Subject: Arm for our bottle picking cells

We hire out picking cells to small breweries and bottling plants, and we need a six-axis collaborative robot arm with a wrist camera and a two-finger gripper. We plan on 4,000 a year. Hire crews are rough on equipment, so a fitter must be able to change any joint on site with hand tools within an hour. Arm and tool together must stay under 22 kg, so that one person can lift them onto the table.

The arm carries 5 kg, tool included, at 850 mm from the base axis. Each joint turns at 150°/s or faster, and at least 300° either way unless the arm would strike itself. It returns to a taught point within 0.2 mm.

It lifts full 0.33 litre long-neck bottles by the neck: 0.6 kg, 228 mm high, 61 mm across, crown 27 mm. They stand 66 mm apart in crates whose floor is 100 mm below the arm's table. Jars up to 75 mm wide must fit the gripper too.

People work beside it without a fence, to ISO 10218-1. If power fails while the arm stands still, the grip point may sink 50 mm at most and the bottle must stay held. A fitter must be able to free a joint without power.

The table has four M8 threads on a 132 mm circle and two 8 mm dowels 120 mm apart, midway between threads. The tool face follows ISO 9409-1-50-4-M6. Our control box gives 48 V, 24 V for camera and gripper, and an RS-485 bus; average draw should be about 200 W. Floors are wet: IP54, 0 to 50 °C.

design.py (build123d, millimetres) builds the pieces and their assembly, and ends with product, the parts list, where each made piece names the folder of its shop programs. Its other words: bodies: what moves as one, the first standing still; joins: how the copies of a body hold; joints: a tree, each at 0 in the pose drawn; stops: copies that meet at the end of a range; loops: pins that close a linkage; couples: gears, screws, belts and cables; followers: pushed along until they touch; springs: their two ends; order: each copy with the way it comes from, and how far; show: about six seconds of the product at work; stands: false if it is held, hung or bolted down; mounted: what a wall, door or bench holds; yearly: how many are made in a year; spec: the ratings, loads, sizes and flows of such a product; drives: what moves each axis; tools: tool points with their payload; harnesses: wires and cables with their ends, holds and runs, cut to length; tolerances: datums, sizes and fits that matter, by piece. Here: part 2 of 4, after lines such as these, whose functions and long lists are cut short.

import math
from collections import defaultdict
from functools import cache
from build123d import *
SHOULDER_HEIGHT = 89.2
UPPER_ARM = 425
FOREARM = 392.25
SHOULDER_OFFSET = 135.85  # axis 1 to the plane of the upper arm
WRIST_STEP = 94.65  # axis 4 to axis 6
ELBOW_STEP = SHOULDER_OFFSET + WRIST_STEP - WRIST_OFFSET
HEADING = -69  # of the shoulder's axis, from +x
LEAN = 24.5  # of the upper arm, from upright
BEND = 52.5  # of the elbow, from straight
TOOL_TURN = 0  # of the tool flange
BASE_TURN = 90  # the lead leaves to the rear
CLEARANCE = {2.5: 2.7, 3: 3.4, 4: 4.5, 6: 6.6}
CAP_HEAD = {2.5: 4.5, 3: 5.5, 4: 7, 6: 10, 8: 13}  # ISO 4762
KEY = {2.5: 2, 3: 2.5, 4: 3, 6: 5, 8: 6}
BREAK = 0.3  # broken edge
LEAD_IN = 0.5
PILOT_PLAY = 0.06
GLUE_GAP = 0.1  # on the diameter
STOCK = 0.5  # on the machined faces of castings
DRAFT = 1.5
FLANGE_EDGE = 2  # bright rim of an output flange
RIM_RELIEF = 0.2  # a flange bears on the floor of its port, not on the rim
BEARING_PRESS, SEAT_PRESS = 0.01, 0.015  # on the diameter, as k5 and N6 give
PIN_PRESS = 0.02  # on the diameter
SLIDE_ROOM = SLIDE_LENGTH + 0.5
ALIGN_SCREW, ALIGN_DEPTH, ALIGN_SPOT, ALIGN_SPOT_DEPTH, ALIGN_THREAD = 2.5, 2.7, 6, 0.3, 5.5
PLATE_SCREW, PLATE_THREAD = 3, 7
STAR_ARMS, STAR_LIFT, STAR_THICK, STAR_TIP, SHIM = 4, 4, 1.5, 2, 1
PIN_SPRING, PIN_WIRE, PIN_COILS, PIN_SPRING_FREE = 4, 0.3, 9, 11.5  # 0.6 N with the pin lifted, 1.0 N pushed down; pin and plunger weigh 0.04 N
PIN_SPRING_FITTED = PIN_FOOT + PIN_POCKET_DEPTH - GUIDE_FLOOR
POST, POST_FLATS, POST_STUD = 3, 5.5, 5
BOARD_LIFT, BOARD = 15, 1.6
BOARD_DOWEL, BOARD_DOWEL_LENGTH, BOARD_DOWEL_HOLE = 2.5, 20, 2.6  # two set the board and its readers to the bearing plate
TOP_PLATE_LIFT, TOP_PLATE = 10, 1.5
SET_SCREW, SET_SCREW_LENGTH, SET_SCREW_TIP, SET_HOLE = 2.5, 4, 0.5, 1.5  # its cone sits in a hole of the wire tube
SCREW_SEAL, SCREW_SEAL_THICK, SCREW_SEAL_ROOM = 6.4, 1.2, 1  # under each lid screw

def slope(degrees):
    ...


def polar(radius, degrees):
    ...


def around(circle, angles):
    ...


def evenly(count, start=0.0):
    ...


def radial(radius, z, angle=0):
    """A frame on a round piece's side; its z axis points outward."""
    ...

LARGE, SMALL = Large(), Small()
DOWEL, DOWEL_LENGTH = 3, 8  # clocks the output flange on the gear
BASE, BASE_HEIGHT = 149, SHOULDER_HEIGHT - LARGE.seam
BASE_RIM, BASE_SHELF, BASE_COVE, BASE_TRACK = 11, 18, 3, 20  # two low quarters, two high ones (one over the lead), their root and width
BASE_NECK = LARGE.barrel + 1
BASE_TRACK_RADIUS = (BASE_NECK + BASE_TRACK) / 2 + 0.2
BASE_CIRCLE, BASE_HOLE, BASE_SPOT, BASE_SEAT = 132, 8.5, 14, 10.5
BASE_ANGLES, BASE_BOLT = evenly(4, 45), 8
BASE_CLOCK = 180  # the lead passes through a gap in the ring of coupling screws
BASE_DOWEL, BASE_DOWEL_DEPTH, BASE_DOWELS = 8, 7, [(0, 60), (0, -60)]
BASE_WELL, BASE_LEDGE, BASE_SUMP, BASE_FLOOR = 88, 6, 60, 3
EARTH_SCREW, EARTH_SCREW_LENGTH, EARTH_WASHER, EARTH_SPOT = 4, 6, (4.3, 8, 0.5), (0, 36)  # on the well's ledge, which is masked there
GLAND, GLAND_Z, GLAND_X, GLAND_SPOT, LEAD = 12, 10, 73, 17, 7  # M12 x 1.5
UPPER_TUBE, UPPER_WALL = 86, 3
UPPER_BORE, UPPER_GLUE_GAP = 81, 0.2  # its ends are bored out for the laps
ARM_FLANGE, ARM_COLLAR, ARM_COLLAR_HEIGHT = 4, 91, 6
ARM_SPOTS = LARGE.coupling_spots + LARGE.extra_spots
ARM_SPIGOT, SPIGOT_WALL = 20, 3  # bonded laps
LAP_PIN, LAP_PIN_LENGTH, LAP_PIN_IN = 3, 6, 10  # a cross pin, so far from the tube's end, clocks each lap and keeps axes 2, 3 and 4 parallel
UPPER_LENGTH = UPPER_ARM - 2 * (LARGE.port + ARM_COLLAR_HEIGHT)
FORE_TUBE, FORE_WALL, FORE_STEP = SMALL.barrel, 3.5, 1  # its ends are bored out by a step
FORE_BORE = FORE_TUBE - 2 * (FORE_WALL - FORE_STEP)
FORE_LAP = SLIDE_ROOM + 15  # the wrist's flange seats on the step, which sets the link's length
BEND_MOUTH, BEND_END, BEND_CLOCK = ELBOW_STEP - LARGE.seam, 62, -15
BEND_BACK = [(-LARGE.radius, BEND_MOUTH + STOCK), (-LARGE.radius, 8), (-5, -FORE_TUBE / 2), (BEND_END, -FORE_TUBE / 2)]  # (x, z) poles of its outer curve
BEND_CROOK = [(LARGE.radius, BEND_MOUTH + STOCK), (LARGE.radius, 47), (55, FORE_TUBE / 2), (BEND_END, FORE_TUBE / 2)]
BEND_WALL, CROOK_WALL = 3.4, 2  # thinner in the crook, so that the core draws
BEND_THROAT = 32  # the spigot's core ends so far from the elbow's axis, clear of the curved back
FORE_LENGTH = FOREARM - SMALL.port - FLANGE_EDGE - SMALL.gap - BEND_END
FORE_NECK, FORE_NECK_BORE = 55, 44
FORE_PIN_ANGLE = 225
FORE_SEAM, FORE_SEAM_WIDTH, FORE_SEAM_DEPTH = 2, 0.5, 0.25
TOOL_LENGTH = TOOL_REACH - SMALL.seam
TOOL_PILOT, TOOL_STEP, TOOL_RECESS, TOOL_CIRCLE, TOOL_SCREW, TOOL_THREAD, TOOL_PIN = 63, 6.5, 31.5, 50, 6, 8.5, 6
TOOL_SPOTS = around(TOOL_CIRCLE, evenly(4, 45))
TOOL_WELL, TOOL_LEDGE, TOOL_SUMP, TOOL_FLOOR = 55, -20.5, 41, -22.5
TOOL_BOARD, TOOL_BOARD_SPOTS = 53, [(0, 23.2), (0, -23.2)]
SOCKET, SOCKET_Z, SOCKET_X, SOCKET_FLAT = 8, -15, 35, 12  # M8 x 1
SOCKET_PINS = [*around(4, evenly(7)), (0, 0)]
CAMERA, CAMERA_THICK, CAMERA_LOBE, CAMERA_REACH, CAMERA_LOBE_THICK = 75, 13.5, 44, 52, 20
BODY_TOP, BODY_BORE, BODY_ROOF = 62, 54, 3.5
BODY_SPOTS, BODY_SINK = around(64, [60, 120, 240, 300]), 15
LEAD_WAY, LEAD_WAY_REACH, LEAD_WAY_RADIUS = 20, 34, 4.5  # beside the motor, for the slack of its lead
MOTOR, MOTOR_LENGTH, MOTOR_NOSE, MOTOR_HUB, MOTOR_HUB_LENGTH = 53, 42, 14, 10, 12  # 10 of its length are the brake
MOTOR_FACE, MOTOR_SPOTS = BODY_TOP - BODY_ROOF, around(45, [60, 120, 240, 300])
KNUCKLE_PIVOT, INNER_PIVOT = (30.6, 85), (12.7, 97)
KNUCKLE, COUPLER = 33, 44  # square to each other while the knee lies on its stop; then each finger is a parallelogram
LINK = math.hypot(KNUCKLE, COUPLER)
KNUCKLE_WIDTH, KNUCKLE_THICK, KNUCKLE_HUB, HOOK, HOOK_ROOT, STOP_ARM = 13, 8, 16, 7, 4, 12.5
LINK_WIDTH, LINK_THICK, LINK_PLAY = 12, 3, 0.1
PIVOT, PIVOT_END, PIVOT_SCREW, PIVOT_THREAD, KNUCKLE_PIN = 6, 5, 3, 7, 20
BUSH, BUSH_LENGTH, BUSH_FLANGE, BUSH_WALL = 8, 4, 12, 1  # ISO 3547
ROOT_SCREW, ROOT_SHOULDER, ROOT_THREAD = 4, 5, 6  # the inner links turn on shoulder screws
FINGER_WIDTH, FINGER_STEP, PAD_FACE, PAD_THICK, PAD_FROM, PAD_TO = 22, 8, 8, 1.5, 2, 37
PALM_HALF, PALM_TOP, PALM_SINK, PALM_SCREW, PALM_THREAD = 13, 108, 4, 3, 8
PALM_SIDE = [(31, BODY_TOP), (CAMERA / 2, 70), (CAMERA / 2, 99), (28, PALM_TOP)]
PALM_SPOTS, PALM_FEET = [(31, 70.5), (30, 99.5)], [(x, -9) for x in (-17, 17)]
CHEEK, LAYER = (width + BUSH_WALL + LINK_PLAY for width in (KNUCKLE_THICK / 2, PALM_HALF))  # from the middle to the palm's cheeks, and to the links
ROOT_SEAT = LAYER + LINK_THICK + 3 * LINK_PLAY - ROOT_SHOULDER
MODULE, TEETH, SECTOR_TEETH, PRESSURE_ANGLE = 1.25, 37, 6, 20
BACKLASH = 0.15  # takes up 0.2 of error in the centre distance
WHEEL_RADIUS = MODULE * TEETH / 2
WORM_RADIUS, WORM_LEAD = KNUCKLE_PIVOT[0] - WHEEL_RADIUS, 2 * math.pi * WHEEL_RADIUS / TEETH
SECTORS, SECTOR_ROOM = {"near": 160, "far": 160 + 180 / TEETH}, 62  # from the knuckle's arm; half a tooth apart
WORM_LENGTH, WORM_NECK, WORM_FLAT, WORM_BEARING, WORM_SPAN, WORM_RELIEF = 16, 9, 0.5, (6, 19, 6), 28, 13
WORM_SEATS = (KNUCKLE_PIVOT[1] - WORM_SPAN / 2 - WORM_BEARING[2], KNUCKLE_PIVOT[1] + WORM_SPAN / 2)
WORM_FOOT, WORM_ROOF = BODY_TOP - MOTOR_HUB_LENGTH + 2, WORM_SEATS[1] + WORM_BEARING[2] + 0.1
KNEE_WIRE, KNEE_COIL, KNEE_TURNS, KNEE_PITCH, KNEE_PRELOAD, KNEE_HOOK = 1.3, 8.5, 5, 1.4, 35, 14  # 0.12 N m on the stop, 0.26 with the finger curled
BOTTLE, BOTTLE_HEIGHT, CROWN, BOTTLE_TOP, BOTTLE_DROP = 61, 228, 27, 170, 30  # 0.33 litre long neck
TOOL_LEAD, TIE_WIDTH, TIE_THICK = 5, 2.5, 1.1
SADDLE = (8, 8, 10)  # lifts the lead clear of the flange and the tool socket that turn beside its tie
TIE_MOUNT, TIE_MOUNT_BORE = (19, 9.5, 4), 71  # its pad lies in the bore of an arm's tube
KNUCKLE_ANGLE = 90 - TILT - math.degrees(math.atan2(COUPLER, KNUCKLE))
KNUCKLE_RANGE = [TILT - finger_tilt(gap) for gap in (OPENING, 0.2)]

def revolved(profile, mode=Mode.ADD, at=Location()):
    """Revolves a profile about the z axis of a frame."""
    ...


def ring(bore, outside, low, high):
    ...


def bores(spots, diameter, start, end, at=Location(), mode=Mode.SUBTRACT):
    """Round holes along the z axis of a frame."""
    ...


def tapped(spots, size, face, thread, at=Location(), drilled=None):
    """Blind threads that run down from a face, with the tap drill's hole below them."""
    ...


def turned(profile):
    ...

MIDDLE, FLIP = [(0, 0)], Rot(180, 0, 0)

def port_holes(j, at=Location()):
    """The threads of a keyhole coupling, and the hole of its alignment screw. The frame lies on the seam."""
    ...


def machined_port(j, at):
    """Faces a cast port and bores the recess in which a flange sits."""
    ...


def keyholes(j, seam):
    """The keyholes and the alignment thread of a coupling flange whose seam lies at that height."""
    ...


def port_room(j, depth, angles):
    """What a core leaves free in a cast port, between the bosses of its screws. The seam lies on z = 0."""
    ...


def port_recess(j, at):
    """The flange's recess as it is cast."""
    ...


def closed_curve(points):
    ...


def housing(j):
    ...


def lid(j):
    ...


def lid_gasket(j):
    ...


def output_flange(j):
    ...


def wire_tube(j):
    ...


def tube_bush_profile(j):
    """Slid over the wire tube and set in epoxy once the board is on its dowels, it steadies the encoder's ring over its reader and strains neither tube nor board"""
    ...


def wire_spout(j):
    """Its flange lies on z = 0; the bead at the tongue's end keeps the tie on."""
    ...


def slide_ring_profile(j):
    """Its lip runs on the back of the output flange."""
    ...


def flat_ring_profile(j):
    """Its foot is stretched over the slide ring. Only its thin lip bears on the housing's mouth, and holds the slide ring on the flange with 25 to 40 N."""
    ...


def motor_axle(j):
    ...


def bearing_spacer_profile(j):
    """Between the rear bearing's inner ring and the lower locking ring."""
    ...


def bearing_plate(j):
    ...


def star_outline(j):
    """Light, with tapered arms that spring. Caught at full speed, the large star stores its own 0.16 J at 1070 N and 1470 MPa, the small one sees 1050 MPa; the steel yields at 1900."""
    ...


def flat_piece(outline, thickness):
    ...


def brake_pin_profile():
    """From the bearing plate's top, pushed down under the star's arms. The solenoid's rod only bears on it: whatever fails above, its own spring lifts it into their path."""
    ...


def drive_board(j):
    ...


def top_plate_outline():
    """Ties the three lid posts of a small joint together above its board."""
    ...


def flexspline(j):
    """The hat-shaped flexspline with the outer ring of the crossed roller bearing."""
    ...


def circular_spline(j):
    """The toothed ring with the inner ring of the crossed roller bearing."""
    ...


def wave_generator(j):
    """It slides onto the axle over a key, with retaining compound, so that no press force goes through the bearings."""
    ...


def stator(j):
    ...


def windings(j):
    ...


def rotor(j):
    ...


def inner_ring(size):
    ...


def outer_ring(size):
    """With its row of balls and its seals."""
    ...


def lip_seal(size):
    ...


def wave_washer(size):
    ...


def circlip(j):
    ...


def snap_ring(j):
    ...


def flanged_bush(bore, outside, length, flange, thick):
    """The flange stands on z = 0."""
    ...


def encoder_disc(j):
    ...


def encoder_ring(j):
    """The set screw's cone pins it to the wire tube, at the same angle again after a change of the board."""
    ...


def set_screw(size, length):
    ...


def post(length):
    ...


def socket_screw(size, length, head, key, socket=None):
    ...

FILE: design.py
def cap_screw(size, length):
    return socket_screw(size, length, [(CAP_HEAD[size], 0), (CAP_HEAD[size], size, 0.1 * size)], KEY[size])


def button_screw(size, length):
    return socket_screw(size, length, [(1.9 * size, 0), (1.9 * size, 0.1 * size), (1.55 * size, 0.37 * size), (0.9 * size, 0.55 * size)], KEY[size] - 0.5)


def coupling_screw(j):
    """Hexagon head with a captive washer; an open spanner reaches it through the seam."""
    flats = CAP_HEAD[j.screw]
    with BuildPart() as screw:
        revolved([(0, 0.5 - j.coupling_length), (j.screw, 0.5 - j.coupling_length, BREAK), (j.screw, 0), (2 * j.screw + 0.2, 0), (2 * j.screw + 0.2, 0.5), (0, 0.5)])
        with BuildSketch(Plane.XY.offset(0.5)):
            RegularPolygon(flats / 2, 6, major_radius=False)
        extrude(amount=0.7 * j.screw)
    return screw.part


# ================================================================ base bracket and links
def base_profile():
    seat = BASE_HEIGHT - LARGE.sunk
    return [(0, 0), (BASE, 0, LEAD_IN), (BASE, BASE_SHELF, LEAD_IN), (BASE_NECK, BASE_SHELF), (BASE_NECK, BASE_HEIGHT, LEAD_IN), (LARGE.pilot, BASE_HEIGHT, BREAK),
            (LARGE.pilot, seat), (BASE_WELL, seat, LEAD_IN), (BASE_WELL, BASE_LEDGE), (BASE_SUMP, BASE_LEDGE, 1), (BASE_SUMP, BASE_FLOOR), (0, BASE_FLOOR)]


@cache
def make_base_bracket():
    with BuildPart() as cove:
        with BuildSketch(Plane.XZ.rotated((0, 0, BASE_ANGLES[0]))):
            with Locations((BASE_TRACK_RADIUS, BASE_RIM)):
                RectangleRounded(BASE_TRACK, BASE_SHELF, BASE_COVE, align=(Align.CENTER, Align.MIN))
        revolve(axis=Axis.Z, revolution_arc=BASE_ANGLES[1] - BASE_ANGLES[0])
    with BuildPart() as cove_end:
        Cylinder(BASE_TRACK / 2 - 0.01, BASE_SHELF, align=(Align.CENTER, Align.CENTER, Align.MIN))
        fillet(cove_end.edges().sort_by(Axis.Z)[0], BASE_COVE)
    with BuildPart() as bracket:
        revolved(base_profile())
        with PolarLocations(0, 2):
            add(cove.part, mode=Mode.SUBTRACT)
        with Locations(*[(*polar(BASE_TRACK_RADIUS, a), BASE_RIM + 0.01) for a in BASE_ANGLES]):
            add(cove_end.part, mode=Mode.SUBTRACT)
        bores(around(BASE_CIRCLE, BASE_ANGLES), BASE_HOLE, 0, BASE_SHELF)
        bores(around(BASE_CIRCLE, BASE_ANGLES), BASE_SPOT, BASE_SEAT, BASE_SHELF)
        bores(BASE_DOWELS, BASE_DOWEL, 0, BASE_DOWEL_DEPTH)
        bores(BASE_DOWELS, BASE_DOWEL - 0.2, 0, BASE_DOWEL_DEPTH + 0.6)
        bores([EARTH_SPOT], EARTH_SCREW, 0, BASE_LEDGE)
        bores(MIDDLE, GLAND_SPOT, 0, 5, radial(GLAND_X, GLAND_Z))
        bores(MIDDLE, GLAND, 0, -9, radial(GLAND_X, GLAND_Z))
        bores(MIDDLE, GLAND - 1.5, 0, BASE_SUMP / 2 - 1 - GLAND_X, radial(GLAND_X, GLAND_Z))
        port_holes(LARGE, Pos(0, 0, BASE_HEIGHT) * Rot(0, 0, BASE_CLOCK))
    return bracket.part


@cache
def make_cable_gland():
    with BuildPart() as gland:
        revolved([(LEAD + 1, -6), (GLAND, -6), (GLAND, 0), (13, 0), (13, 18, 2), (LEAD, 18), (LEAD, 8), (LEAD + 1, 7)])
        with BuildSketch(Plane.XY, Plane.XY.offset(9)):
            RegularPolygon(7, 6, major_radius=False)
        extrude(amount=5)
    return gland.part


ALONG_X = Rot(0, 90, 0)
LAP_HOLES = {"Upper arm flange": [radial(UPPER_TUBE / 2, ARM_COLLAR_HEIGHT + LAP_PIN_IN, 180)],
             "Upper arm tube": [radial(UPPER_TUBE / 2, z, 180) for z in (LAP_PIN_IN, UPPER_LENGTH - LAP_PIN_IN)],
             "Elbow counterpart": [ALONG_X * radial(FORE_TUBE / 2, BEND_END + LAP_PIN_IN, FORE_PIN_ANGLE)],
             "Forearm tube": [radial(FORE_TUBE / 2, z, FORE_PIN_ANGLE) for z in (LAP_PIN_IN, FORE_LENGTH - LAP_PIN_IN)],
             "Forearm flange": [radial(FORE_TUBE / 2, FLANGE_EDGE + SMALL.gap + LAP_PIN_IN, -FORE_PIN_ANGLE)]}


def lap_holes(piece):
    """The pin is tight in the bare metal of both tube and spigot, and carries the earth across the glue line."""
    for frame in LAP_HOLES[piece]:
        bores(MIDDLE, LAP_PIN - PIN_PRESS, 1, -LAP_PIN_LENGTH - 1, frame)


def arm_flange_profile():
    pilot, spigot, top = LARGE.pilot - PILOT_PLAY, UPPER_BORE - UPPER_GLUE_GAP, ARM_COLLAR_HEIGHT + ARM_SPIGOT
    bore = UPPER_TUBE - 2 * UPPER_WALL - 2 * SPIGOT_WALL
    return [(bore, -LARGE.sunk, 1), (pilot, -LARGE.sunk, BREAK), (pilot, RIM_RELIEF), (LARGE.barrel, RIM_RELIEF, BREAK), (LARGE.barrel, ARM_FLANGE, 0.8), (ARM_COLLAR, ARM_FLANGE),
            (ARM_COLLAR, ARM_COLLAR_HEIGHT, 1.5), (spigot, ARM_COLLAR_HEIGHT), (spigot, top, LEAD_IN), (bore, top, 1)]


@cache
def make_upper_arm_flange():
    with BuildPart() as flange:
        revolved(arm_flange_profile())
        bores(ARM_SPOTS, CLEARANCE[LARGE.screw], -LARGE.sunk, ARM_FLANGE)
        bores(MIDDLE, ALIGN_SCREW, 1, (LARGE.coupling_circle - LARGE.pilot) / 2, radial(LARGE.pilot / 2, -ALIGN_DEPTH))
        lap_holes("Upper arm flange")
    return flange.part


def upper_tube_profile():
    drawn, lap = UPPER_TUBE - 2 * UPPER_WALL, ARM_SPIGOT + 1
    return [(UPPER_BORE, 0, LEAD_IN), (UPPER_TUBE, 0), (UPPER_TUBE, UPPER_LENGTH), (UPPER_BORE, UPPER_LENGTH, LEAD_IN),
            (UPPER_BORE, UPPER_LENGTH - lap), (drawn, UPPER_LENGTH - lap), (drawn, lap), (UPPER_BORE, lap)]


def fore_tube_profile():
    """Its wrist end has room for a slide ring, like a housing's mouth."""
    drawn = FORE_TUBE - 2 * FORE_WALL
    return [(FORE_BORE, 0, LEAD_IN), (FORE_TUBE, 0), (FORE_TUBE, FORE_LENGTH), (SMALL.slide_bore, FORE_LENGTH), (SMALL.slide_bore, FORE_LENGTH - SLIDE_ROOM),
            (FORE_BORE, FORE_LENGTH - SLIDE_ROOM, BREAK), (FORE_BORE, FORE_LENGTH - FORE_LAP), (drawn, FORE_LENGTH - FORE_LAP), (drawn, ARM_SPIGOT + 1), (FORE_BORE, ARM_SPIGOT + 1)]


def fore_flange_profile():
    j, spigot = SMALL, FORE_BORE - GLUE_GAP
    back = FLANGE_EDGE + j.gap
    top = back + FORE_LAP
    return [(FORE_NECK_BORE, -j.sunk, 1), (j.pilot - PILOT_PLAY, -j.sunk, BREAK), (j.pilot - PILOT_PLAY, RIM_RELIEF), (j.barrel, RIM_RELIEF, BREAK), (j.barrel, FLANGE_EDGE, BREAK),
            (spigot, FLANGE_EDGE), (spigot, top, BREAK), (FORE_BORE - 4, top, LEAD_IN), (FORE_BORE - 4, back + 4), (FORE_NECK_BORE, back + 4, 1)]


@cache
def make_forearm_flange():
    with BuildPart() as flange:
        revolved(fore_flange_profile())
        revolved(ring(FORE_NECK, SMALL.barrel, FLANGE_EDGE, FLANGE_EDGE + SMALL.gap), Mode.SUBTRACT)  # room for the screw heads
        keyholes(SMALL, 0)
        lap_holes("Forearm flange")
    return flange.part


BEND_PORT = Pos(0, 0, BEND_MOUTH) * Rot(0, 0, BEND_CLOCK)


def bend_body(back_wall=0.0, crook_wall=0.0):
    sections = []
    curves = [Edge.make_bezier(*[(x, 0, z) for x, z in poles]) for poles in (BEND_BACK, BEND_CROOK)]
    for k in range(9):
        back, crook = (curve @ (k / 8) for curve in curves)
        across = (crook - back).normalized()
        back, crook = back + across * back_wall, crook - across * crook_wall
        plane = Plane((back + crook) / 2, x_dir=-across, z_dir=across.cross(Vector(0, 1, 0)))
        sections.append(plane * closed_curve(around((crook - back).length, evenly(24))))
    return Solid.make_loft(sections)


@cache
def counterpart_skin():
    body = bend_body()
    with BuildPart() as skin:
        add(body)
        revolved(ring(0, FORE_BORE + 2 * STOCK, BEND_END - 1, BEND_END + ARM_SPIGOT + STOCK), at=ALONG_X)
    return skin.part


@cache
def counterpart_rooms():
    """What the two cores leave free, from the elbow's side and from the forearm's"""
    hollow, mouth = bend_body(BEND_WALL, CROOK_WALL), BEND_PORT * port_room(LARGE, BEND_MOUTH + FORE_TUBE / 2, LARGE.coupling_angles)
    bore, end = FORE_BORE - 2 * SPIGOT_WALL + 1, BEND_END + ARM_SPIGOT + STOCK
    with BuildPart() as bowl:
        add(mouth)
        add(hollow, mode=Mode.INTERSECT)
        port_recess(LARGE, BEND_PORT)
    with BuildPart() as throat:
        revolved([(0, BEND_THROAT), (bore - 2 * (end - BEND_THROAT) * slope(DRAFT), BEND_THROAT, 3), (bore, end), (0, end)], at=ALONG_X)
    return bowl.part, throat.part


@cache
def make_elbow_counterpart():
    skin, rooms, end = counterpart_skin(), counterpart_rooms(), BEND_END + ARM_SPIGOT
    with BuildPart() as casting:
        add(skin)
        for room in rooms:
            add(room, mode=Mode.SUBTRACT)
        machined_port(LARGE, BEND_PORT)
        spigot = FORE_BORE - GLUE_GAP
        revolved([(spigot, BEND_END), (FORE_TUBE - 1, BEND_END), (FORE_TUBE - 1, end + 2), (0, end + 2), (0, end), (spigot, end, BREAK)], Mode.SUBTRACT, ALONG_X)
        lap_holes("Elbow counterpart")
    return casting.part


# ================================================================ tool flange; the seam lies on z = 0
TOOL_FACE = Pos(0, 0, -TOOL_LENGTH) * Rot(180, 0, 0)
SOCKET_FRAME = radial(SOCKET_X, SOCKET_Z, 180)


def tool_flange_profile():
    face, step = -TOOL_LENGTH, TOOL_STEP - TOOL_LENGTH
    return [(0, step), (TOOL_RECESS, step), (TOOL_RECESS, face, LEAD_IN), (TOOL_PILOT, face, LEAD_IN), (TOOL_PILOT, step), (SMALL.barrel, step, 1.5),
            (SMALL.barrel, 0, BREAK), (SMALL.pilot, 0, BREAK), (SMALL.pilot, -SMALL.sunk), (TOOL_WELL, -SMALL.sunk, BREAK), (TOOL_WELL, TOOL_LEDGE),
            (TOOL_SUMP, TOOL_LEDGE), (TOOL_SUMP, TOOL_FLOOR), (0, TOOL_FLOOR)]


@cache
def make_tool_flange():
    with BuildPart() as flange:
        revolved(tool_flange_profile())
        port_holes(SMALL)
        tapped(TOOL_SPOTS, TOOL_SCREW, 0, TOOL_THREAD, TOOL_FACE)
        bores([(-TOOL_CIRCLE / 2, 0)], TOOL_PIN, 0, -TOOL_STEP, TOOL_FACE)
        bores([(-TOOL_CIRCLE / 2, 0)], TOOL_PIN - 0.2, 0, -TOOL_STEP - 0.6, TOOL_FACE)
        tapped(TOOL_BOARD_SPOTS, ALIGN_SCREW, TOOL_LEDGE, ALIGN_THREAD)
        with Locations(TOOL_FACE), Locations(*TOOL_SPOTS, (-TOOL_CIRCLE / 2, 0)):
            Cone(TOOL_SCREW / 2 - LEAD_IN, TOOL_SCREW / 2 + LEAD_IN, 2 * LEAD_IN, align=(Align.CENTER, Align.CENTER, Align.MAX), mode=Mode.SUBTRACT)
        with Locations(SOCKET_FRAME):
            Box(SOCKET_FLAT, SMALL.barrel, SOCKET_FLAT, align=(Align.CENTER, Align.CENTER, Align.MIN), mode=Mode.SUBTRACT)
        bores(MIDDLE, SOCKET, 0, -11, SOCKET_FRAME)
    return flange.part


@cache
def make_tool_board():
    with BuildPart() as board:
        Cylinder(TOOL_BOARD / 2, BOARD, align=(Align.CENTER, Align.CENTER, Align.MIN))
        bores(TOOL_BOARD_SPOTS, CLEARANCE[ALIGN_SCREW], 0, BOARD)
    return board.part


@cache
def make_tool_socket():
    with BuildPart() as socket:
        revolved([(0, -7), (SOCKET, -7, LEAD_IN), (SOCKET, 0), (10, 0), (10, 2), (SOCKET, 2), (SOCKET, 7, LEAD_IN), (6, 7), (6, 2.5), (0, 2.5)])
        bores(SOCKET_PINS, 0.6, 2.5, 6, mode=Mode.ADD)
    return socket.part


@cache
def make_socket_cap():
    return turned([(SOCKET, 2), (10.5, 2, BREAK), (10.5, 10, 1.2), (0, 10), (0, 8), (SOCKET, 8)])


# ================================================================ camera and gripper; the fingers move along x, the camera looks past them on +y
CAMERA_SOCKET = (4, -30.5)  # feeds the gripper's motor


@cache
def make_wrist_camera():
    with BuildPart() as camera:
        with BuildSketch() as plan:
            Circle(CAMERA / 2)
            with Locations((0, CAMERA_REACH)):
                Trapezoid(CAMERA_LOBE + 24, 38, 72, align=(Align.CENTER, Align.MAX))
            fillet(plan.vertices().group_by(Axis.Y)[-1], 12)
        extrude(amount=CAMERA_LOBE_THICK)
        revolved([(0, CAMERA_THICK + 2), (BODY_BORE - PILOT_PLAY, CAMERA_THICK + 2, LEAD_IN), (BODY_BORE - PILOT_PLAY, CAMERA_THICK), (CAMERA + 1, CAMERA_THICK),
                  (CAMERA + 1, CAMERA_LOBE_THICK), (0, CAMERA_LOBE_THICK)], Mode.SUBTRACT)
        revolved([(0, -3), (TOOL_RECESS - 0.04, -3, LEAD_IN), (TOOL_RECESS - 0.04, 0), (0, 0)])
        bores(TOOL_SPOTS, CLEARANCE[TOOL_SCREW], 0, CAMERA_THICK)
        bores(TOOL_SPOTS, CAP_HEAD[TOOL_SCREW] + 1, 5, CAMERA_LOBE_THICK)
        bores([(0, TOOL_CIRCLE / 2)], TOOL_PIN + 0.1, 0, 6)
        bores(BODY_SPOTS, 4, CAMERA_THICK - 9, CAMERA_THICK)
        bores([(0, 44.5)], 9, CAMERA_LOBE_THICK - 1, CAMERA_LOBE_THICK)  # lens
        bores([(-13, 43), (13, 43)], 6, CAMERA_LOBE_THICK - 1, CAMERA_LOBE_THICK)  # lamps
        with Locations((*CAMERA_SOCKET, CAMERA_THICK)):
            Box(6.6, 4.5, 6.4, mode=Mode.SUBTRACT)
    return camera.part


def gripper_body_profile():
    """The spigot on its roof centres the palm and carries the worm's lower bearing."""
    spigot = WORM_BEARING[1] - 0.04
    return [(BODY_BORE, CAMERA_THICK, LEAD_IN), (CAMERA, CAMERA_THICK, LEAD_IN), (CAMERA, BODY_TOP, 3), (spigot, BODY_TOP), (spigot, WORM_SEATS[0], BREAK),
            (MOTOR_NOSE, WORM_SEATS[0], BREAK), (MOTOR_NOSE, MOTOR_FACE, BREAK), (BODY_BORE, MOTOR_FACE)]


def countersunk_head(size):
    """ISO 10642, with its top on z = 0."""
    return [(size, -0.62 * size), (2.24 * size, 0)]


FOOT_SPOTS = [(x, side * y) for x, y in PALM_FEET for side in (1, -1)]
FOOT_SINK = 0.2  # the screws' heads lie under the face that the motor sits on


@cache
def make_gripper_body():
    cone = countersunk_head(PALM_SCREW)
    with BuildPart() as body:
        revolved(gripper_body_profile())
        bores(BODY_SPOTS, CLEARANCE[4], CAMERA_THICK, BODY_TOP)
        bores(BODY_SPOTS, 8, BODY_TOP - BODY_SINK, BODY_TOP)
        bores(MOTOR_SPOTS + FOOT_SPOTS, CLEARANCE[PALM_SCREW], MOTOR_FACE, BODY_TOP)
        for spot in FOOT_SPOTS:
            revolved([(0, cone[0][1]), cone[0], (cone[1][0] + 2 * FOOT_SINK, FOOT_SINK), (0, FOOT_SINK)], Mode.SUBTRACT, Pos(*spot, MOTOR_FACE + FOOT_SINK) * FLIP)
        with BuildSketch(Plane.XY.offset(CAMERA_THICK)), Locations((0, -LEAD_WAY_REACH)):
            RectangleRounded(LEAD_WAY, LEAD_WAY, LEAD_WAY_RADIUS, align=(Align.CENTER, Align.MIN))
        extrude(amount=MOTOR_FACE - CAMERA_THICK, mode=Mode.SUBTRACT)
    return body.part


def both_sides(spot):
    return [spot, (-spot[0], spot[1])]


def fan(radius, middle, half):
    """A sector of a circle about the origin."""
    start, crest, end = (polar(radius, middle + side * half) for side in (-1, 0, 1))
    return Face(Wire([Edge.make_line((0, 0), start), Edge.make_three_point_arc(start, crest, end), Edge.make_line(end, (0, 0))]))


def palm_outline():
    with BuildSketch() as side:
        Polygon(*PALM_SIDE, *[(-x, z) for x, z in reversed(PALM_SIDE)], align=None)
        fillet([v for v in side.vertices() if v.Y > BODY_TOP], 6)
    return side.sketch


def knuckle_room():
    """What a knuckle sweeps, about its pivot. The palm closes round the hub, and shuts worm and teeth in."""
    reach, half = WHEEL_RADIUS + MODULE + 0.6, KNUCKLE_WIDTH / 2 + 0.5
    low, high = (Rot(0, 0, KNUCKLE_ANGLE + end) for end in KNUCKLE_RANGE)
    mouth = [(frame * Pos(x, y)).position for frame, x, y in ((low, 0, -half), (low, KNUCKLE_HUB + 3, -half), (high, KNUCKLE_HUB + 3, half), (high, 0, half))]
    with BuildSketch() as room:
        Circle(KNUCKLE_HUB / 2 + 0.7)
        add(fan(reach, 180, SECTOR_ROOM))
        Polygon(*mouth, align=None)
        fillet([v for v in room.vertices() if math.hypot(v.X, v.Y) > KNUCKLE_HUB], 2.2)
    return room.sketch


@cache
def make_palm_half():
    """Two alike make the palm. It lies on its side, with the parting face on z = 0."""
    outline, room, upright = palm_outline(), Pos(*KNUCKLE_PIVOT) * knuckle_room(), Rot(-90, 0, 0)
    with BuildPart() as half:
        extrude(outline, PALM_HALF, dir=(0, 0, 1))
        with BuildSketch() as rooms:
            add(room)
            mirror(about=Plane.YZ)
        extrude(rooms.sketch, CHEEK, dir=(0, 0, 1), mode=Mode.SUBTRACT)
        bores(MIDDLE, WORM_BEARING[1], BODY_TOP, WORM_ROOF, upright)
        bores(MIDDLE, WORM_RELIEF, WORM_ROOF, WORM_ROOF + LEAD_IN, upright)  # only the outer ring bears on the roof
        bores(both_sides(KNUCKLE_PIVOT), PIVOT, 0, KNUCKLE_PIN / 2 + 0.2)
        bores(both_sides(KNUCKLE_PIVOT), PIVOT - 0.2, 0, KNUCKLE_PIN / 2 + 0.8)
        bores(both_sides(INNER_PIVOT), ROOT_SCREW, CHEEK, PALM_HALF)
        bores(both_sides(INNER_PIVOT), PIVOT, ROOT_SEAT, PALM_HALF)
        bores(PALM_SPOTS, CLEARANCE[PALM_SCREW], 0, PALM_HALF)
        bores(PALM_SPOTS, 2 * PALM_SCREW, PALM_HALF - PALM_SINK, PALM_HALF)
        tapped(PALM_SPOTS, PALM_SCREW, 0, PALM_THREAD, Rot(0, 180, 0))
        tapped([(x, -y) for x, y in PALM_FEET], PALM_SCREW, -BODY_TOP, PALM_THREAD, upright * FLIP)
    return half.part


def worm_profile(to_grind=0.0):
    tail, seat, crest = WORM_BEARING[0] - 0.02 + to_grind, WORM_BEARING[0] + BEARING_PRESS + to_grind, 2 * (WORM_RADIUS + MODULE)
    low, high, top = WORM_SEATS[0] + WORM_BEARING[2], WORM_SEATS[1], WORM_ROOF - 0.6
    start, end = (KNUCKLE_PIVOT[1] + side * WORM_LENGTH / 2 for side in (-1, 1))
    return [(0, WORM_FOOT), (tail, WORM_FOOT, LEAD_IN), (tail, WORM_SEATS[0] - 1), (seat, WORM_SEATS[0]), (seat, low), (WORM_NECK, low), (WORM_NECK, start), (crest, start, 2),
            (crest, end, 2), (WORM_NECK, end), (WORM_NECK, high), (seat, high), (seat, top, LEAD_IN), (0, top)]


WORM_ROOT = WORM_RADIUS - 1.25 * MODULE
WORM_GROOVE = KNUCKLE_PIVOT[1] - WHEEL_RADIUS * math.radians(KNUCKLE_ANGLE + SECTORS["near"] + 180 / TEETH - 180)  # where a tooth of the near knuckle stands, on +x


def groove_width(radius):
    return WORM_LEAD / 2 + 2 * (radius - WORM_RADIUS) * slope(PRESSURE_ANGLE)


@cache
def make_gripper_worm():
    mouth = WORM_RADIUS + MODULE + 0.2
    with BuildPart() as turn:
        with BuildLine():
            Helix(WORM_LEAD, WORM_LEAD, WORM_RADIUS)
        with BuildSketch(Plane.XZ):
            Polygon(*[(radius, side * groove_width(radius) / 2) for radius, side in ((WORM_ROOT, -1), (mouth, -1), (mouth, 1), (WORM_ROOT, 1))], align=None)
        sweep(is_frenet=True)
    with BuildPart() as worm:
        revolved(worm_profile(), at=Rot(0, 0, 90))
        for k in range(-2, 4):
            add(Pos(0, 0, WORM_GROOVE + k * WORM_LEAD) * turn.part, mode=Mode.SUBTRACT)
        with Locations((WORM_BEARING[0] / 2 - WORM_FLAT, 0, BODY_TOP + 1)):
            Box(WORM_NECK, WORM_NECK, MOTOR_HUB_LENGTH, align=(Align.MIN, Align.CENTER, Align.MAX), mode=Mode.SUBTRACT)
    return worm.part


KNUCKLE_HOLES, SPRING_HOLE, SPRING_EYE = [(0, 0), (KNUCKLE, 0)], (KNUCKLE - KNEE_HOOK, 0), KNEE_WIRE + 0.3


def knuckle_outline(side):
    """The coupler's stop pin lies in the hook. When the finger curls, the pin swings over to the arm."""
    half, jaw, tip = KNUCKLE_WIDTH / 2, KNUCKLE + PIVOT / 2, -STOP_ARM - 4
    with BuildSketch() as blank:
        Polygon((0, -half), (jaw, -half), (jaw, tip), (jaw + HOOK, tip), (jaw + HOOK, half), (0, half), align=None)
        fillet([v for v in blank.vertices() if v.X > 0 and v.Y > 0], 8)
        fillet(blank.vertices().sort_by_distance((jaw, -half))[0], HOOK_ROOT)
        fillet(blank.vertices().group_by(Axis.Y)[0], 2)
        Circle(KNUCKLE_HUB / 2)
        add(fan(WHEEL_RADIUS + MODULE, SECTORS[side], SECTOR_TEETH * 180 / TEETH))
        fillet([v for v in blank.vertices() if math.hypot(v.X, v.Y) < KNUCKLE_HUB], 3)
    return blank.sketch


def root_point(z):
    """At the bottom of the tooth gap on +x, z from the wheel's middle, a quarter module clear of the worm's crest."""
    radius = WORM_RADIUS + 1.25 * MODULE
    return Vector(KNUCKLE_PIVOT[0] - math.sqrt(radius**2 - z**2), WORM_LEAD / (2 * math.pi) * math.asin(z / radius), z)


def flank_point(z, side, share):
    """On a flank of that gap: the place that the worm's thread touches as it passes, from its crest (share 0) to past the wheel's rim (1)."""
    centres, screw = KNUCKLE_PIVOT[0], WORM_LEAD / (2 * math.pi)
    crest = centres - math.sqrt((WORM_RADIUS + MODULE) ** 2 - z**2)
    x = crest + share * (WHEEL_RADIUS + MODULE - crest)
    radius = math.hypot(centres - x, z)
    y = screw * math.asin(z / radius) + side * (WORM_LEAD - groove_width(radius) + BACKLASH) / 2
    touch = (WHEEL_RADIUS - x) / (screw * z / radius**2 + side * slope(PRESSURE_ANGLE) * (centres - x) / radius)
    return Vector(*polar(math.hypot(x, touch), math.degrees(math.atan2(touch, x) + (y - touch) / WHEEL_RADIUS)), z)


@cache
def tooth_gap():
    """Throated and slanted to the worm, so that each flank bears along a line over its whole width: 590 N on two teeth press the bronze with 340 MPa."""
    sections = []
    for k in range(-3, 4):
        z = k * (KNUCKLE_THICK + 0.4) / 6
        left, right = (Edge.make_spline([flank_point(z, side, n / 4) for n in range(5)], parameters=list(range(5))) for side in (1, -1))
        sections.append(Wire([left, Edge.make_three_point_arc(left @ 0, root_point(z), right @ 0), right, Edge.make_line(right @ 1, left @ 1)]))
    return Solid.make_loft(sections)


def gap_angles(side):
    return [SECTORS[side] + (k - SECTOR_TEETH / 2) * 360 / TEETH for k in range(SECTOR_TEETH + 1)]


def knuckle(side):
    outline, gap = knuckle_outline(side), tooth_gap()
    with BuildPart() as lever:
        extrude(outline, KNUCKLE_THICK / 2, both=True)
        for angle in gap_angles(side):
            add(Rot(0, 0, angle) * gap, mode=Mode.SUBTRACT)
        bores(KNUCKLE_HOLES, BUSH, -KNUCKLE_THICK, KNUCKLE_THICK)
        bores([SPRING_HOLE], SPRING_EYE, -KNUCKLE_THICK, KNUCKLE_THICK)
    return lever.part

def knee_spring_legs():
    """Where the legs leave the coil, in degrees from the knuckle's arm, and their lengths: one hooks into the knuckle, the other bears on the stop pin."""
    radius, over = KNEE_COIL / 2, (KNEE_COIL + PIVOT + KNEE_WIRE) / 2
    return ((90 + math.degrees(math.asin(radius / KNEE_HOOK)), math.sqrt(KNEE_HOOK**2 - radius**2)),
            (-math.degrees(math.asin(over / STOP_ARM)), math.sqrt(STOP_ARM**2 - over**2) + 3))


KNEE_BEND, KNEE_Z = 1.5 * KNEE_WIRE, CHEEK + KNEE_WIRE / 2


@cache
def make_knee_spring():
    """It winds tighter as the finger curls"""
    (start, hook), (end, leg) = knee_spring_legs()
    radius, height = KNEE_COIL / 2, KNEE_PITCH * (KNEE_TURNS + (start - end) / 360)
    first, last = Rot(0, 0, start) * Pos(radius, 0, KNEE_Z), Rot(0, 0, end) * Pos(radius, 0, KNEE_Z + height)
    with BuildPart() as spring:
        with BuildLine():
            FilletPolyline(*[(first * Pos(0, y, z)).position for y, z in ((hook, -KNEE_Z), (hook, 0), (0, 0))], radius=KNEE_BEND)
        with BuildSketch(), Locations((-KNEE_HOOK, 0)):
            Circle(KNEE_WIRE / 2)
        sweep()
        bores(MIDDLE, KNEE_WIRE, 0, leg, last * Rot(90, 0, 0), Mode.ADD)
        wall = KNEE_WIRE + 0.04
        revolved(ring(KNEE_COIL - wall, KNEE_COIL + wall, KNEE_Z - wall / 2, KNEE_Z + height + wall / 2))
    return spring.part


LINK_HOLES, COUPLER_HOLES = {0: BUSH, LINK: PIVOT_END}, dict.fromkeys((-STOP_ARM, 0, COUPLER), PIVOT_END)  # place along the bar, and diameter


def bar_outline(holes):
    with BuildSketch() as bar:
        with Locations((0, (min(holes) + max(holes)) / 2)):
            SlotCenterToCenter(max(holes) - min(holes), LINK_WIDTH, rotation=90)
        for y, diameter in holes.items():
            with Locations((0, y)):
                Circle(diameter / 2, mode=Mode.SUBTRACT)
    return bar.sketch


def pivot_pin_profile(to_grind=0.0):
    """Its shoulders hold a pair of bars apart; a screw in each end clamps the bar."""
    journal, end, length = PIVOT - 0.02 + to_grind, PIVOT_END - 0.02, LAYER + LINK_THICK - 0.2
    return [(0, -length), (end, -length, BREAK), (end, -LAYER), (journal, -LAYER), (journal, LAYER), (end, LAYER), (end, length, BREAK), (0, length)]


@cache
def make_pivot_pin():
    profile = pivot_pin_profile()
    with BuildPart() as pin:
        revolved(profile)
        for frame in (Location(), FLIP):
            tapped(MIDDLE, PIVOT_SCREW, profile[-1][1], PIVOT_THREAD, frame)
    return pin.part


FINGER_HOLES = [(0, 0), (KNUCKLE_PIVOT[0] - INNER_PIVOT[0], KNUCKLE_PIVOT[1] - INNER_PIVOT[1])]


def finger_outline():
    face, (x, y) = PAD_THICK - PAD_FACE, FINGER_HOLES[1]
    with BuildSketch() as side:
        Polygon((face, -3.5), (x - 2, y + face), (x - face, y + face), (x - face, y + 3), (2, 12), (-0.5, PAD_TO + 1), (face, PAD_TO + 1), align=None)
        fillet([v for v in side.vertices() if 0 < v.Y < PAD_TO], 10)
        fillet([v for v in side.vertices() if v.Y < 0], 5)
        fillet([v for v in side.vertices() if v.Y > PAD_TO], 1)
    return side.sketch


@cache
def make_gripper_finger():
    outline = finger_outline()
    with BuildPart() as finger:
        extrude(outline, PALM_HALF, both=True)
        with Locations(*[(0, FINGER_STEP, side * (FINGER_WIDTH + PALM_HALF) / 2) for side in (1, -1)]):
            Box(PAD_TO, PAD_TO, PALM_HALF, align=(Align.CENTER, Align.MIN, Align.CENTER), mode=Mode.SUBTRACT)
        bores(FINGER_HOLES, BUSH, -FINGER_WIDTH, FINGER_WIDTH)
    return finger.part


def pad_outline():
    with BuildSketch() as pad:
        RectangleRounded(FINGER_WIDTH, PAD_TO - PAD_FROM, 2)
    return pad.sketch


def motor_hub_profile(play=0.0):
    foot = BODY_TOP - MOTOR_HUB_LENGTH
    return [(0, foot - play), (2 * MOTOR_HUB + play, foot - play), (2 * MOTOR_HUB + play, foot + 4 + play), (MOTOR_HUB + play, foot + 4 + play), (MOTOR_HUB + play, BODY_TOP), (0, BODY_TOP)]


@cache
def make_gripper_motor():
    foot, nose = MOTOR_FACE - MOTOR_LENGTH, MOTOR_NOSE - 0.03
    with BuildPart() as case:
        revolved([(0, foot), (MOTOR, foot, 1), (MOTOR, MOTOR_FACE, LEAD_IN), (nose, MOTOR_FACE), (nose, BODY_TOP, LEAD_IN), (0, BODY_TOP)])
        revolved(motor_hub_profile(play=0.06), Mode.SUBTRACT)
        bores(MOTOR_SPOTS, PALM_SCREW, MOTOR_FACE - 6, MOTOR_FACE)
    return case.part


@cache
def make_gripper_motor_hub():
    """The gear's output; its bore has a flat."""
    with BuildPart() as hub:
        revolved(motor_hub_profile())
        with BuildSketch(Plane.XY.offset(WORM_FOOT - 1)):
            Circle(WORM_BEARING[0] / 2 + 0.04)
            split(bisect_by=Plane.YZ.offset(WORM_BEARING[0] / 2 - WORM_FLAT + 0.04), keep=Keep.BOTTOM)
        extrude(amount=MOTOR_HUB_LENGTH, mode=Mode.SUBTRACT)
    return hub.part


@cache
def make_bottle():
    """Crown at the origin, the foot toward +z."""
    with BuildPart() as bottle:
        with BuildSketch(Plane.XZ):
            with BuildLine():
                lip = Polyline((0, 0), (CROWN / 2 - 1, 0), (CROWN / 2, 1), (CROWN / 2, 6), (12.5, 7), (CROWN / 2, 10), (CROWN / 2, 17), (12.5, 21), (17.5, 76))
                shoulder = Spline(lip @ 1, (BOTTLE / 2, 112), tangents=(lip % 1, (0, 1)))
                FilletPolyline(shoulder @ 1, (BOTTLE / 2, BOTTLE_HEIGHT), (0, BOTTLE_HEIGHT), radius=6)
                Line((0, BOTTLE_HEIGHT), (0, 0))
            make_face()
        revolve(axis=Axis.Z)
    return bottle.part


@cache
def make_lead_saddle():
    """It stands on z = 0, along the barrel's axis x."""
    length, width, height = SADDLE
    with BuildPart() as saddle:
        Box(length, width, 2 * (height + 1))
        bores([(SMALL.radius, 0)], SMALL.barrel, -length, length, ALONG_X)
        bores([(-height - TOOL_LEAD / 2, 0)], TOOL_LEAD, -length, length, ALONG_X)
    return saddle.part


def tie_pad(diameter, side):
    """It stands on z = 0, inside (1) or outside (-1) a tube that lies along x; a tie passes under its bridge either way."""
    length, width, height = TIE_MOUNT
    with BuildPart() as mount:
        Box(length, width, height - 0.6)
        Box(width - 3, width - 3, 2 * height)
        with Locations((0, 0, height / 2 - 0.3)), PolarLocations(0, 2, 0, 180):
            Box(TIE_WIDTH + 0.5, width, TIE_THICK + 0.2, align=(Align.CENTER, Align.CENTER, Align.MIN), mode=Mode.SUBTRACT)
        bores([(-side * diameter / 2, 0)], diameter, -length, length, ALONG_X, Mode.INTERSECT if side > 0 else Mode.SUBTRACT)
    return mount.part


def cable_tie(tube, lift=0.0):
    """Drawn tight round a tube and the tool's lead, which lies on +x."""
    lead = (tube + TOOL_LEAD) / 2 + lift
    leaves = math.degrees(math.acos((tube - TOOL_LEAD) / 2 / lead))
    with BuildPart() as tie:
        for more, mode in ((TIE_THICK, Mode.ADD), (0, Mode.SUBTRACT)):
            big, small = tube / 2 + more, TOOL_LEAD / 2 + more
            (x0, y0), (x1, y1) = polar(big, leaves), polar(small, leaves)
            with BuildSketch():
                with BuildLine():
                    ThreePointArc((x0, y0), (-big, 0), (x0, -y0))
                    Line((x0, -y0), (lead + x1, -y1))
                    ThreePointArc((lead + x1, -y1), (lead + small, 0), (lead + x1, y1))
                    Line((lead + x1, y1), (x0, y0))
                make_face()
                if more:
                    with PolarLocations(big + 1.5, 1, 100):
                        Rectangle(4.5, 7)
            extrude(amount=TIE_WIDTH / 2, both=True, mode=mode)
    return tie.part


# ================================================================ the pieces that come in several sizes
@cache
def make_large_housing():
    return housing(LARGE)


@cache
def make_large_lid():
    return lid(LARGE)


@cache
def make_large_lid_gasket():
    return lid_gasket(LARGE)


@cache
def make_large_output_flange():
    return output_flange(LARGE)


@cache
def make_large_wire_tube():
    return wire_tube(LARGE)


@cache
def make_large_tube_bush():
    return turned(tube_bush_profile(LARGE))


@cache
def make_large_wire_spout():
    return wire_spout(LARGE)


@cache
def make_large_slide_ring():
    return turned(slide_ring_profile(LARGE))


@cache
def make_large_flat_ring():
    return turned(flat_ring_profile(LARGE))


@cache
def make_large_motor_axle():
    return motor_axle(LARGE)


@cache
def make_large_bearing_plate():
    return bearing_plate(LARGE)


@cache
def make_large_bearing_spacer():
    return turned(bearing_spacer_profile(LARGE))


@cache
def make_large_brake_star():
    return flat_piece(star_outline(LARGE), STAR_THICK)


@cache
def make_large_drive_board():
    return drive_board(LARGE)


@cache
def make_large_flexspline():
    return flexspline(LARGE)


@cache
def make_large_circular_spline():
    return circular_spline(LARGE)


@cache
def make_large_wave_generator():
    return wave_generator(LARGE)


@cache
def make_large_motor_stator():
    return stator(LARGE)


@cache
def make_large_motor_windings():
    return windings(LARGE)


@cache
def make_large_motor_rotor():
    return rotor(LARGE)


@cache
def make_large_front_bearing_inner_ring():
    return inner_ring(LARGE.front)


@cache
def make_large_front_bearing_outer_ring():
    return outer_ring(LARGE.front)


@cache
def make_large_rear_bearing_inner_ring():
    return inner_ring(LARGE.rear)


@cache
def make_large_rear_bearing_outer_ring():
    return outer_ring(LARGE.rear)


@cache
def make_large_lip_seal():
    return lip_seal(LARGE.seal)


@cache
def make_large_end_seal():
    return lip_seal(LARGE.end_seal)


@cache
def make_large_snap_ring():
    return snap_ring(LARGE)


@cache
def make_large_edge_bush():
    return flanged_bush(LARGE.edge_bush[0], LARGE.tube_bore, *LARGE.edge_bush[1:])


@cache
def make_large_preload_washer():
    return wave_washer(LARGE.preload)


@cache
def make_large_brake_spring():
    return wave_washer(LARGE.spring)


@cache
def make_large_brake_washer():
    return turned(ring(LARGE.rear[0] + 0.1, LARGE.shim, 0, SHIM))


@cache
def make_large_locking_ring():
    return circlip(LARGE)


@cache
def make_large_encoder_disc():
    return encoder_disc(LARGE)


@cache
def make_large_encoder_ring():
    return encoder_ring(LARGE)


@cache
def make_large_gear_screw():
    return cap_screw(LARGE.screw, LARGE.gear_screw_length)


@cache
def make_large_output_screw():
    return cap_screw(LARGE.screw, LARGE.output_screw_length)


@cache
def make_large_coupling_screw():
    return coupling_screw(LARGE)


@cache
def make_small_housing():
    return housing(SMALL)


@cache
def make_small_lid():
    return lid(SMALL)


@cache
def make_small_lid_gasket():
    return lid_gasket(SMALL)


@cache
def make_small_output_flange():
    return output_flange(SMALL)


@cache
def make_small_wire_tube():
    return wire_tube(SMALL)


@cache
def make_small_tube_bush():
    return turned(tube_bush_profile(SMALL))


@cache
def make_small_wire_spout():
    return wire_spout(SMALL)


@cache
def make_small_slide_ring():
    return turned(slide_ring_profile(SMALL))


@cache
def make_small_flat_ring():
    return turned(flat_ring_profile(SMALL))


@cache
def make_small_motor_axle():
    return motor_axle(SMALL)


@cache
def make_small_bearing_plate():
    return bearing_plate(SMALL)


@cache
def make_small_bearing_spacer():
    return turned(bearing_spacer_profile(SMALL))


@cache
def make_small_brake_star():
    return flat_piece(star_outline(SMALL), STAR_THICK)


@cache
def make_small_drive_board():
    return drive_board(SMALL)


@cache
def make_small_flexspline():
    return flexspline(SMALL)


@cache
def make_small_circular_spline():
    return circular_spline(SMALL)


@cache
def make_small_wave_generator():
    return wave_generator(SMALL)


@cache
def make_small_motor_stator():
    return stator(SMALL)


@cache
def make_small_motor_windings():
    return windings(SMALL)


@cache
def make_small_motor_rotor():
    return rotor(SMALL)


@cache
def make_small_front_bearing_inner_ring():
    return inner_ring(SMALL.front)


@cache
def make_small_front_bearing_outer_ring():
    return outer_ring(SMALL.front)


@cache
def make_small_rear_bearing_inner_ring():
    return inner_ring(SMALL.rear)


@cache
def make_small_rear_bearing_outer_ring():
    return outer_ring(SMALL.rear)


@cache
def make_small_lip_seal():
    return lip_seal(SMALL.seal)


@cache
def make_small_end_seal():
    return lip_seal(SMALL.end_seal)


@cache
def make_small_snap_ring():
    return snap_ring(SMALL)


@cache
def make_small_edge_bush():
    return flanged_bush(SMALL.edge_bush[0], SMALL.tube_bore, *SMALL.edge_bush[1:])


@cache
def make_small_preload_washer():
    return wave_washer(SMALL.preload)


@cache
def make_small_brake_spring():
    return wave_washer(SMALL.spring)


@cache
def make_small_brake_washer():
    return turned(ring(SMALL.rear[0] + 0.1, SMALL.shim, 0, SHIM))


@cache
def make_small_locking_ring():
    return circlip(SMALL)


@cache
def make_small_encoder_disc():
    return encoder_disc(SMALL)


@cache
def make_small_encoder_ring():
    return encoder_ring(SMALL)


@cache
def make_small_gear_screw():
    return cap_screw(SMALL.screw, SMALL.gear_screw_length)


@cache
def make_small_output_screw():
    return cap_screw(SMALL.screw, SMALL.output_screw_length)


@cache
def make_small_coupling_screw():
    return coupling_screw(SMALL)


@cache
def make_brake_pin():
    return turned(brake_pin_profile())


@cache
def make_top_plate():
    return flat_piece(top_plate_outline(), TOP_PLATE)


@cache
def make_upper_arm_tube():
    with BuildPart() as tube:
        revolved(upper_tube_profile())
        lap_holes("Upper arm tube")
    return tube.part


@cache
def make_forearm_tube():
    seam = FORE_LENGTH - FORE_SEAM
    with BuildPart() as tube:
        revolved(fore_tube_profile())
        revolved(ring(FORE_TUBE - 2 * FORE_SEAM_DEPTH, FORE_TUBE + 1, seam - FORE_SEAM_WIDTH, seam), Mode.SUBTRACT)
        lap_holes("Forearm tube")
    return tube.part


@cache
def make_near_knuckle():
    return knuckle("near")


@cache
def make_far_knuckle():
    return knuckle("far")


@cache
def make_gripper_coupler():
    return flat_piece(bar_outline(COUPLER_HOLES), LINK_THICK)


@cache
def make_gripper_link():
    return flat_piece(bar_outline(LINK_HOLES), LINK_THICK)


@cache
def make_finger_pad():
    return flat_piece(pad_outline(), PAD_THICK)


@cache
def make_brake_return_spring():
    return turned(ring(PIN_SPRING - 2 * PIN_WIRE, PIN_SPRING, 0, PIN_SPRING_FITTED))


@cache
def make_board_standoff():
    return post(BOARD_LIFT)


@cache
def make_top_plate_standoff():
    return post(TOP_PLATE_LIFT)


@cache
def make_lid_post_6_mm():
    return post(SMALL.lid_posts[0])


@cache
def make_lid_post_12_mm():
    return post(min(LARGE.lid_posts))


@cache
def make_lid_post_22_mm():
    return post(max(LARGE.lid_posts))


@cache
def make_plate_screw():
    return cap_screw(PLATE_SCREW, 10)


@cache
def make_lid_screw():
    return button_screw(POST, 6)


@cache
def make_alignment_screw():
    return button_screw(ALIGN_SCREW, 6)


@cache
def make_short_alignment_screw():
    return button_screw(ALIGN_SCREW, 5)


@cache
def make_tool_board_screw():
    return button_screw(ALIGN_SCREW, 6)


@cache
def make_upper_arm_screw():
    return cap_screw(LARGE.screw, 16)


@cache
def make_camera_screw():
    return cap_screw(TOOL_SCREW, 12)


@cache
def make_gripper_screw():
    return cap_screw(4, 40)


@cache
def make_motor_screw():
    return button_screw(PALM_SCREW, 8)


@cache
def make_palm_screw():
    return cap_screw(PALM_SCREW, 16)


@cache
def make_palm_foot_screw():
    return socket_screw(PALM_SCREW, 10, countersunk_head(PALM_SCREW), 2, socket=1.4)


@cache
def make_pivot_screw():
    return socket_screw(PIVOT_SCREW, 6, [(6.9, 0), (6.9, 0.6), (5.2, 0.7), (2.7, 1.65)], 2)


@cache
def make_shoulder_screw():
    return socket_screw(ROOT_SCREW, ROOT_THREAD, [(PIVOT - 0.02, 0), (PIVOT - 0.02, ROOT_SHOULDER), (10, ROOT_SHOULDER), (10, ROOT_SHOULDER + 2.5, LEAD_IN)], 3, socket=2)


@cache
def make_flange_dowel():
    return turned(ring(0, DOWEL, 0, DOWEL_LENGTH))


@cache
def make_board_dowel():
    return turned([(0, 0), (BOARD_DOWEL, 0, 0.2), (BOARD_DOWEL, BOARD_DOWEL_LENGTH, 0.2), (0, BOARD_DOWEL_LENGTH)])


@cache
def make_base_bolt():
    return cap_screw(BASE_BOLT, BASE_SEAT)


@cache
def make_earth_screw():
    return cap_screw(EARTH_SCREW, EARTH_SCREW_LENGTH)


@cache
def make_earth_washer():
    """Its teeth bite into the bare ledge, under the ring terminal."""
    bore, outside, thick = EARTH_WASHER
    with BuildPart() as washer:
        with BuildSketch():
            Circle(outside / 2)
            Circle(bore / 2, mode=Mode.SUBTRACT)
            with PolarLocations(outside / 2, 8):
                Rectangle(1.8, 1.2, mode=Mode.SUBTRACT)
        extrude(amount=thick)
    return washer.part


@cache
def make_lap_pin():
    return turned([(0, 0), (LAP_PIN, 0, BREAK), (LAP_PIN, LAP_PIN_LENGTH, BREAK), (0, LAP_PIN_LENGTH)])


@cache
def make_tool_dowel():
    return turned(ring(0, TOOL_PIN, 0, 12))


@cache
def make_lid_screw_seal():
    return turned(ring(POST, SCREW_SEAL, 0, SCREW_SEAL_THICK))


@cache
def make_set_screw():
    return set_screw(SET_SCREW, SET_SCREW_LENGTH)


@cache
def make_knuckle_pin():
    return turned([(0, 0), (PIVOT - 0.01, 0, LEAD_IN), (PIVOT - 0.01, KNUCKLE_PIN, LEAD_IN), (0, KNUCKLE_PIN)])


@cache
def make_pivot_bush():
    return flanged_bush(PIVOT + 0.02, BUSH, BUSH_LENGTH, BUSH_FLANGE, BUSH_WALL)


@cache
def make_worm_bearing_inner_ring():
    return inner_ring(WORM_BEARING)


@cache
def make_worm_bearing_outer_ring():
    return outer_ring(WORM_BEARING)


@cache
def make_tie_mount():
    return tie_pad(TIE_MOUNT_BORE, 1)


@cache
def make_outside_tie_mount():
    return tie_pad(LARGE.barrel, -1)


@cache
def make_long_cable_tie():
    return cable_tie(UPPER_TUBE)


@cache
def make_wrist_cable_tie():
    return cable_tie(SMALL.barrel, SADDLE[2])


@cache
def make_cable_tie():
    return cable_tie(FORE_TUBE)


# ================================================================ where each copy stands, what it moves with, and the order of assembly
BASE_FRAME = Rot(0, 0, BASE_TURN)
BASE_PORT = BASE_FRAME * Pos(0, 0, BASE_HEIGHT) * Rot(0, 0, BASE_CLOCK)
BASE_JOINT = Pos(0, 0, SHOULDER_HEIGHT) * Rot(0, 0, HEADING)
SHOULDER = BASE_JOINT * Pos(SHOULDER_OFFSET, 0, 0) * ALONG_X * Rot(0, 0, 180 + LEAN)
ELBOW = SHOULDER * Pos(UPPER_ARM, 0, 0) * Rot(0, 0, 180)
COUNTERPART = SHOULDER * Pos(UPPER_ARM, 0, -ELBOW_STEP) * Rot(0, 0, BEND)
WRIST_1 = COUNTERPART * Pos(FOREARM, 0, 0) * Rot(0, 180, 0)
WRIST_2 = WRIST_1 * Pos(0, 0, -WRIST_STEP) * Rot(0, 0, 90 + LEAN + BEND) * Rot(0, -90, 0)  # its axis is level
WRIST_3 = WRIST_2 * Pos(0, 0, -WRIST_STEP) * Rot(0, 0, -90) * Rot(0, -90, 0)  # the tool points straight down
TOOL_PORT = WRIST_3 * Pos(0, 0, -SMALL.seam) * Rot(0, 0, TOOL_TURN)
GRIPPER = TOOL_PORT * TOOL_FACE * Rot(0, 0, 90)

PLACES, BODIES = defaultdict(list), defaultdict(list, base=[])
JOINS, JOINTS, STOPS, LOOPS, COUPLES, FOLLOWERS, SPRINGS, DRIVES, ORDER, HARNESSES = ([] for _ in range(10))


def copy(piece, body, place):
    """Stands one more copy of a piece on a body, and gives its name."""
    PLACES[piece].append(place)
    name = f"{piece}-{len(PLACES[piece])}"
    BODIES[body].append(name)
    return name


def copies(piece, body, frame, spots, z, turn=Location()):
    return [copy(piece, body, frame * Pos(x, y, z) * turn) for x, y in spots]


def point(frame, x=0.0, y=0.0, z=0.0):
    return [round(v, 3) for v in (frame * Pos(x, y, z)).position]


def way(frame, x=0.0, y=0.0, z=0.0, length=1):
    return [round(v * length, 6) for v in ((frame * Pos(x, y, z)).position - frame.position).normalized()]


def put(names, source=None, travel=30, **more):
    step = {"put": [names] if isinstance(names, str) else list(names), **more}
    return {**step, "from": source, "travel": travel} if source else step


def group(name, *steps):
    return {"group": name, "steps": list(steps)}


def hinge(name, on, moves, frame, **more):
    JOINTS.append({"name": name, "type": "hinge", "on": on, "moves": moves, "at": point(frame), "axis": way(frame, z=1), **more})


def coupling_screws(j, body, port):
    return put(copies(f"{j.name} coupling screw", body, port, j.coupling_spots, FLANGE_EDGE), way(port, z=1), 25)


def alignment_screw(j, body, port, piece="Alignment screw"):
    return put(copy(piece, body, port * radial(j.radius - ALIGN_SPOT_DEPTH, -ALIGN_DEPTH)), way(port, x=1), 10)


def twisted_on(name, j, port, side):
    """A keyhole coupling: in over the loose screws, then a twist. Side 1 brings the flange, -1 the port."""
    return put("@" + name, way(port, z=side), 60, turn={"at": point(port), "axis": way(port, z=1), "angle": -side * j.twist})
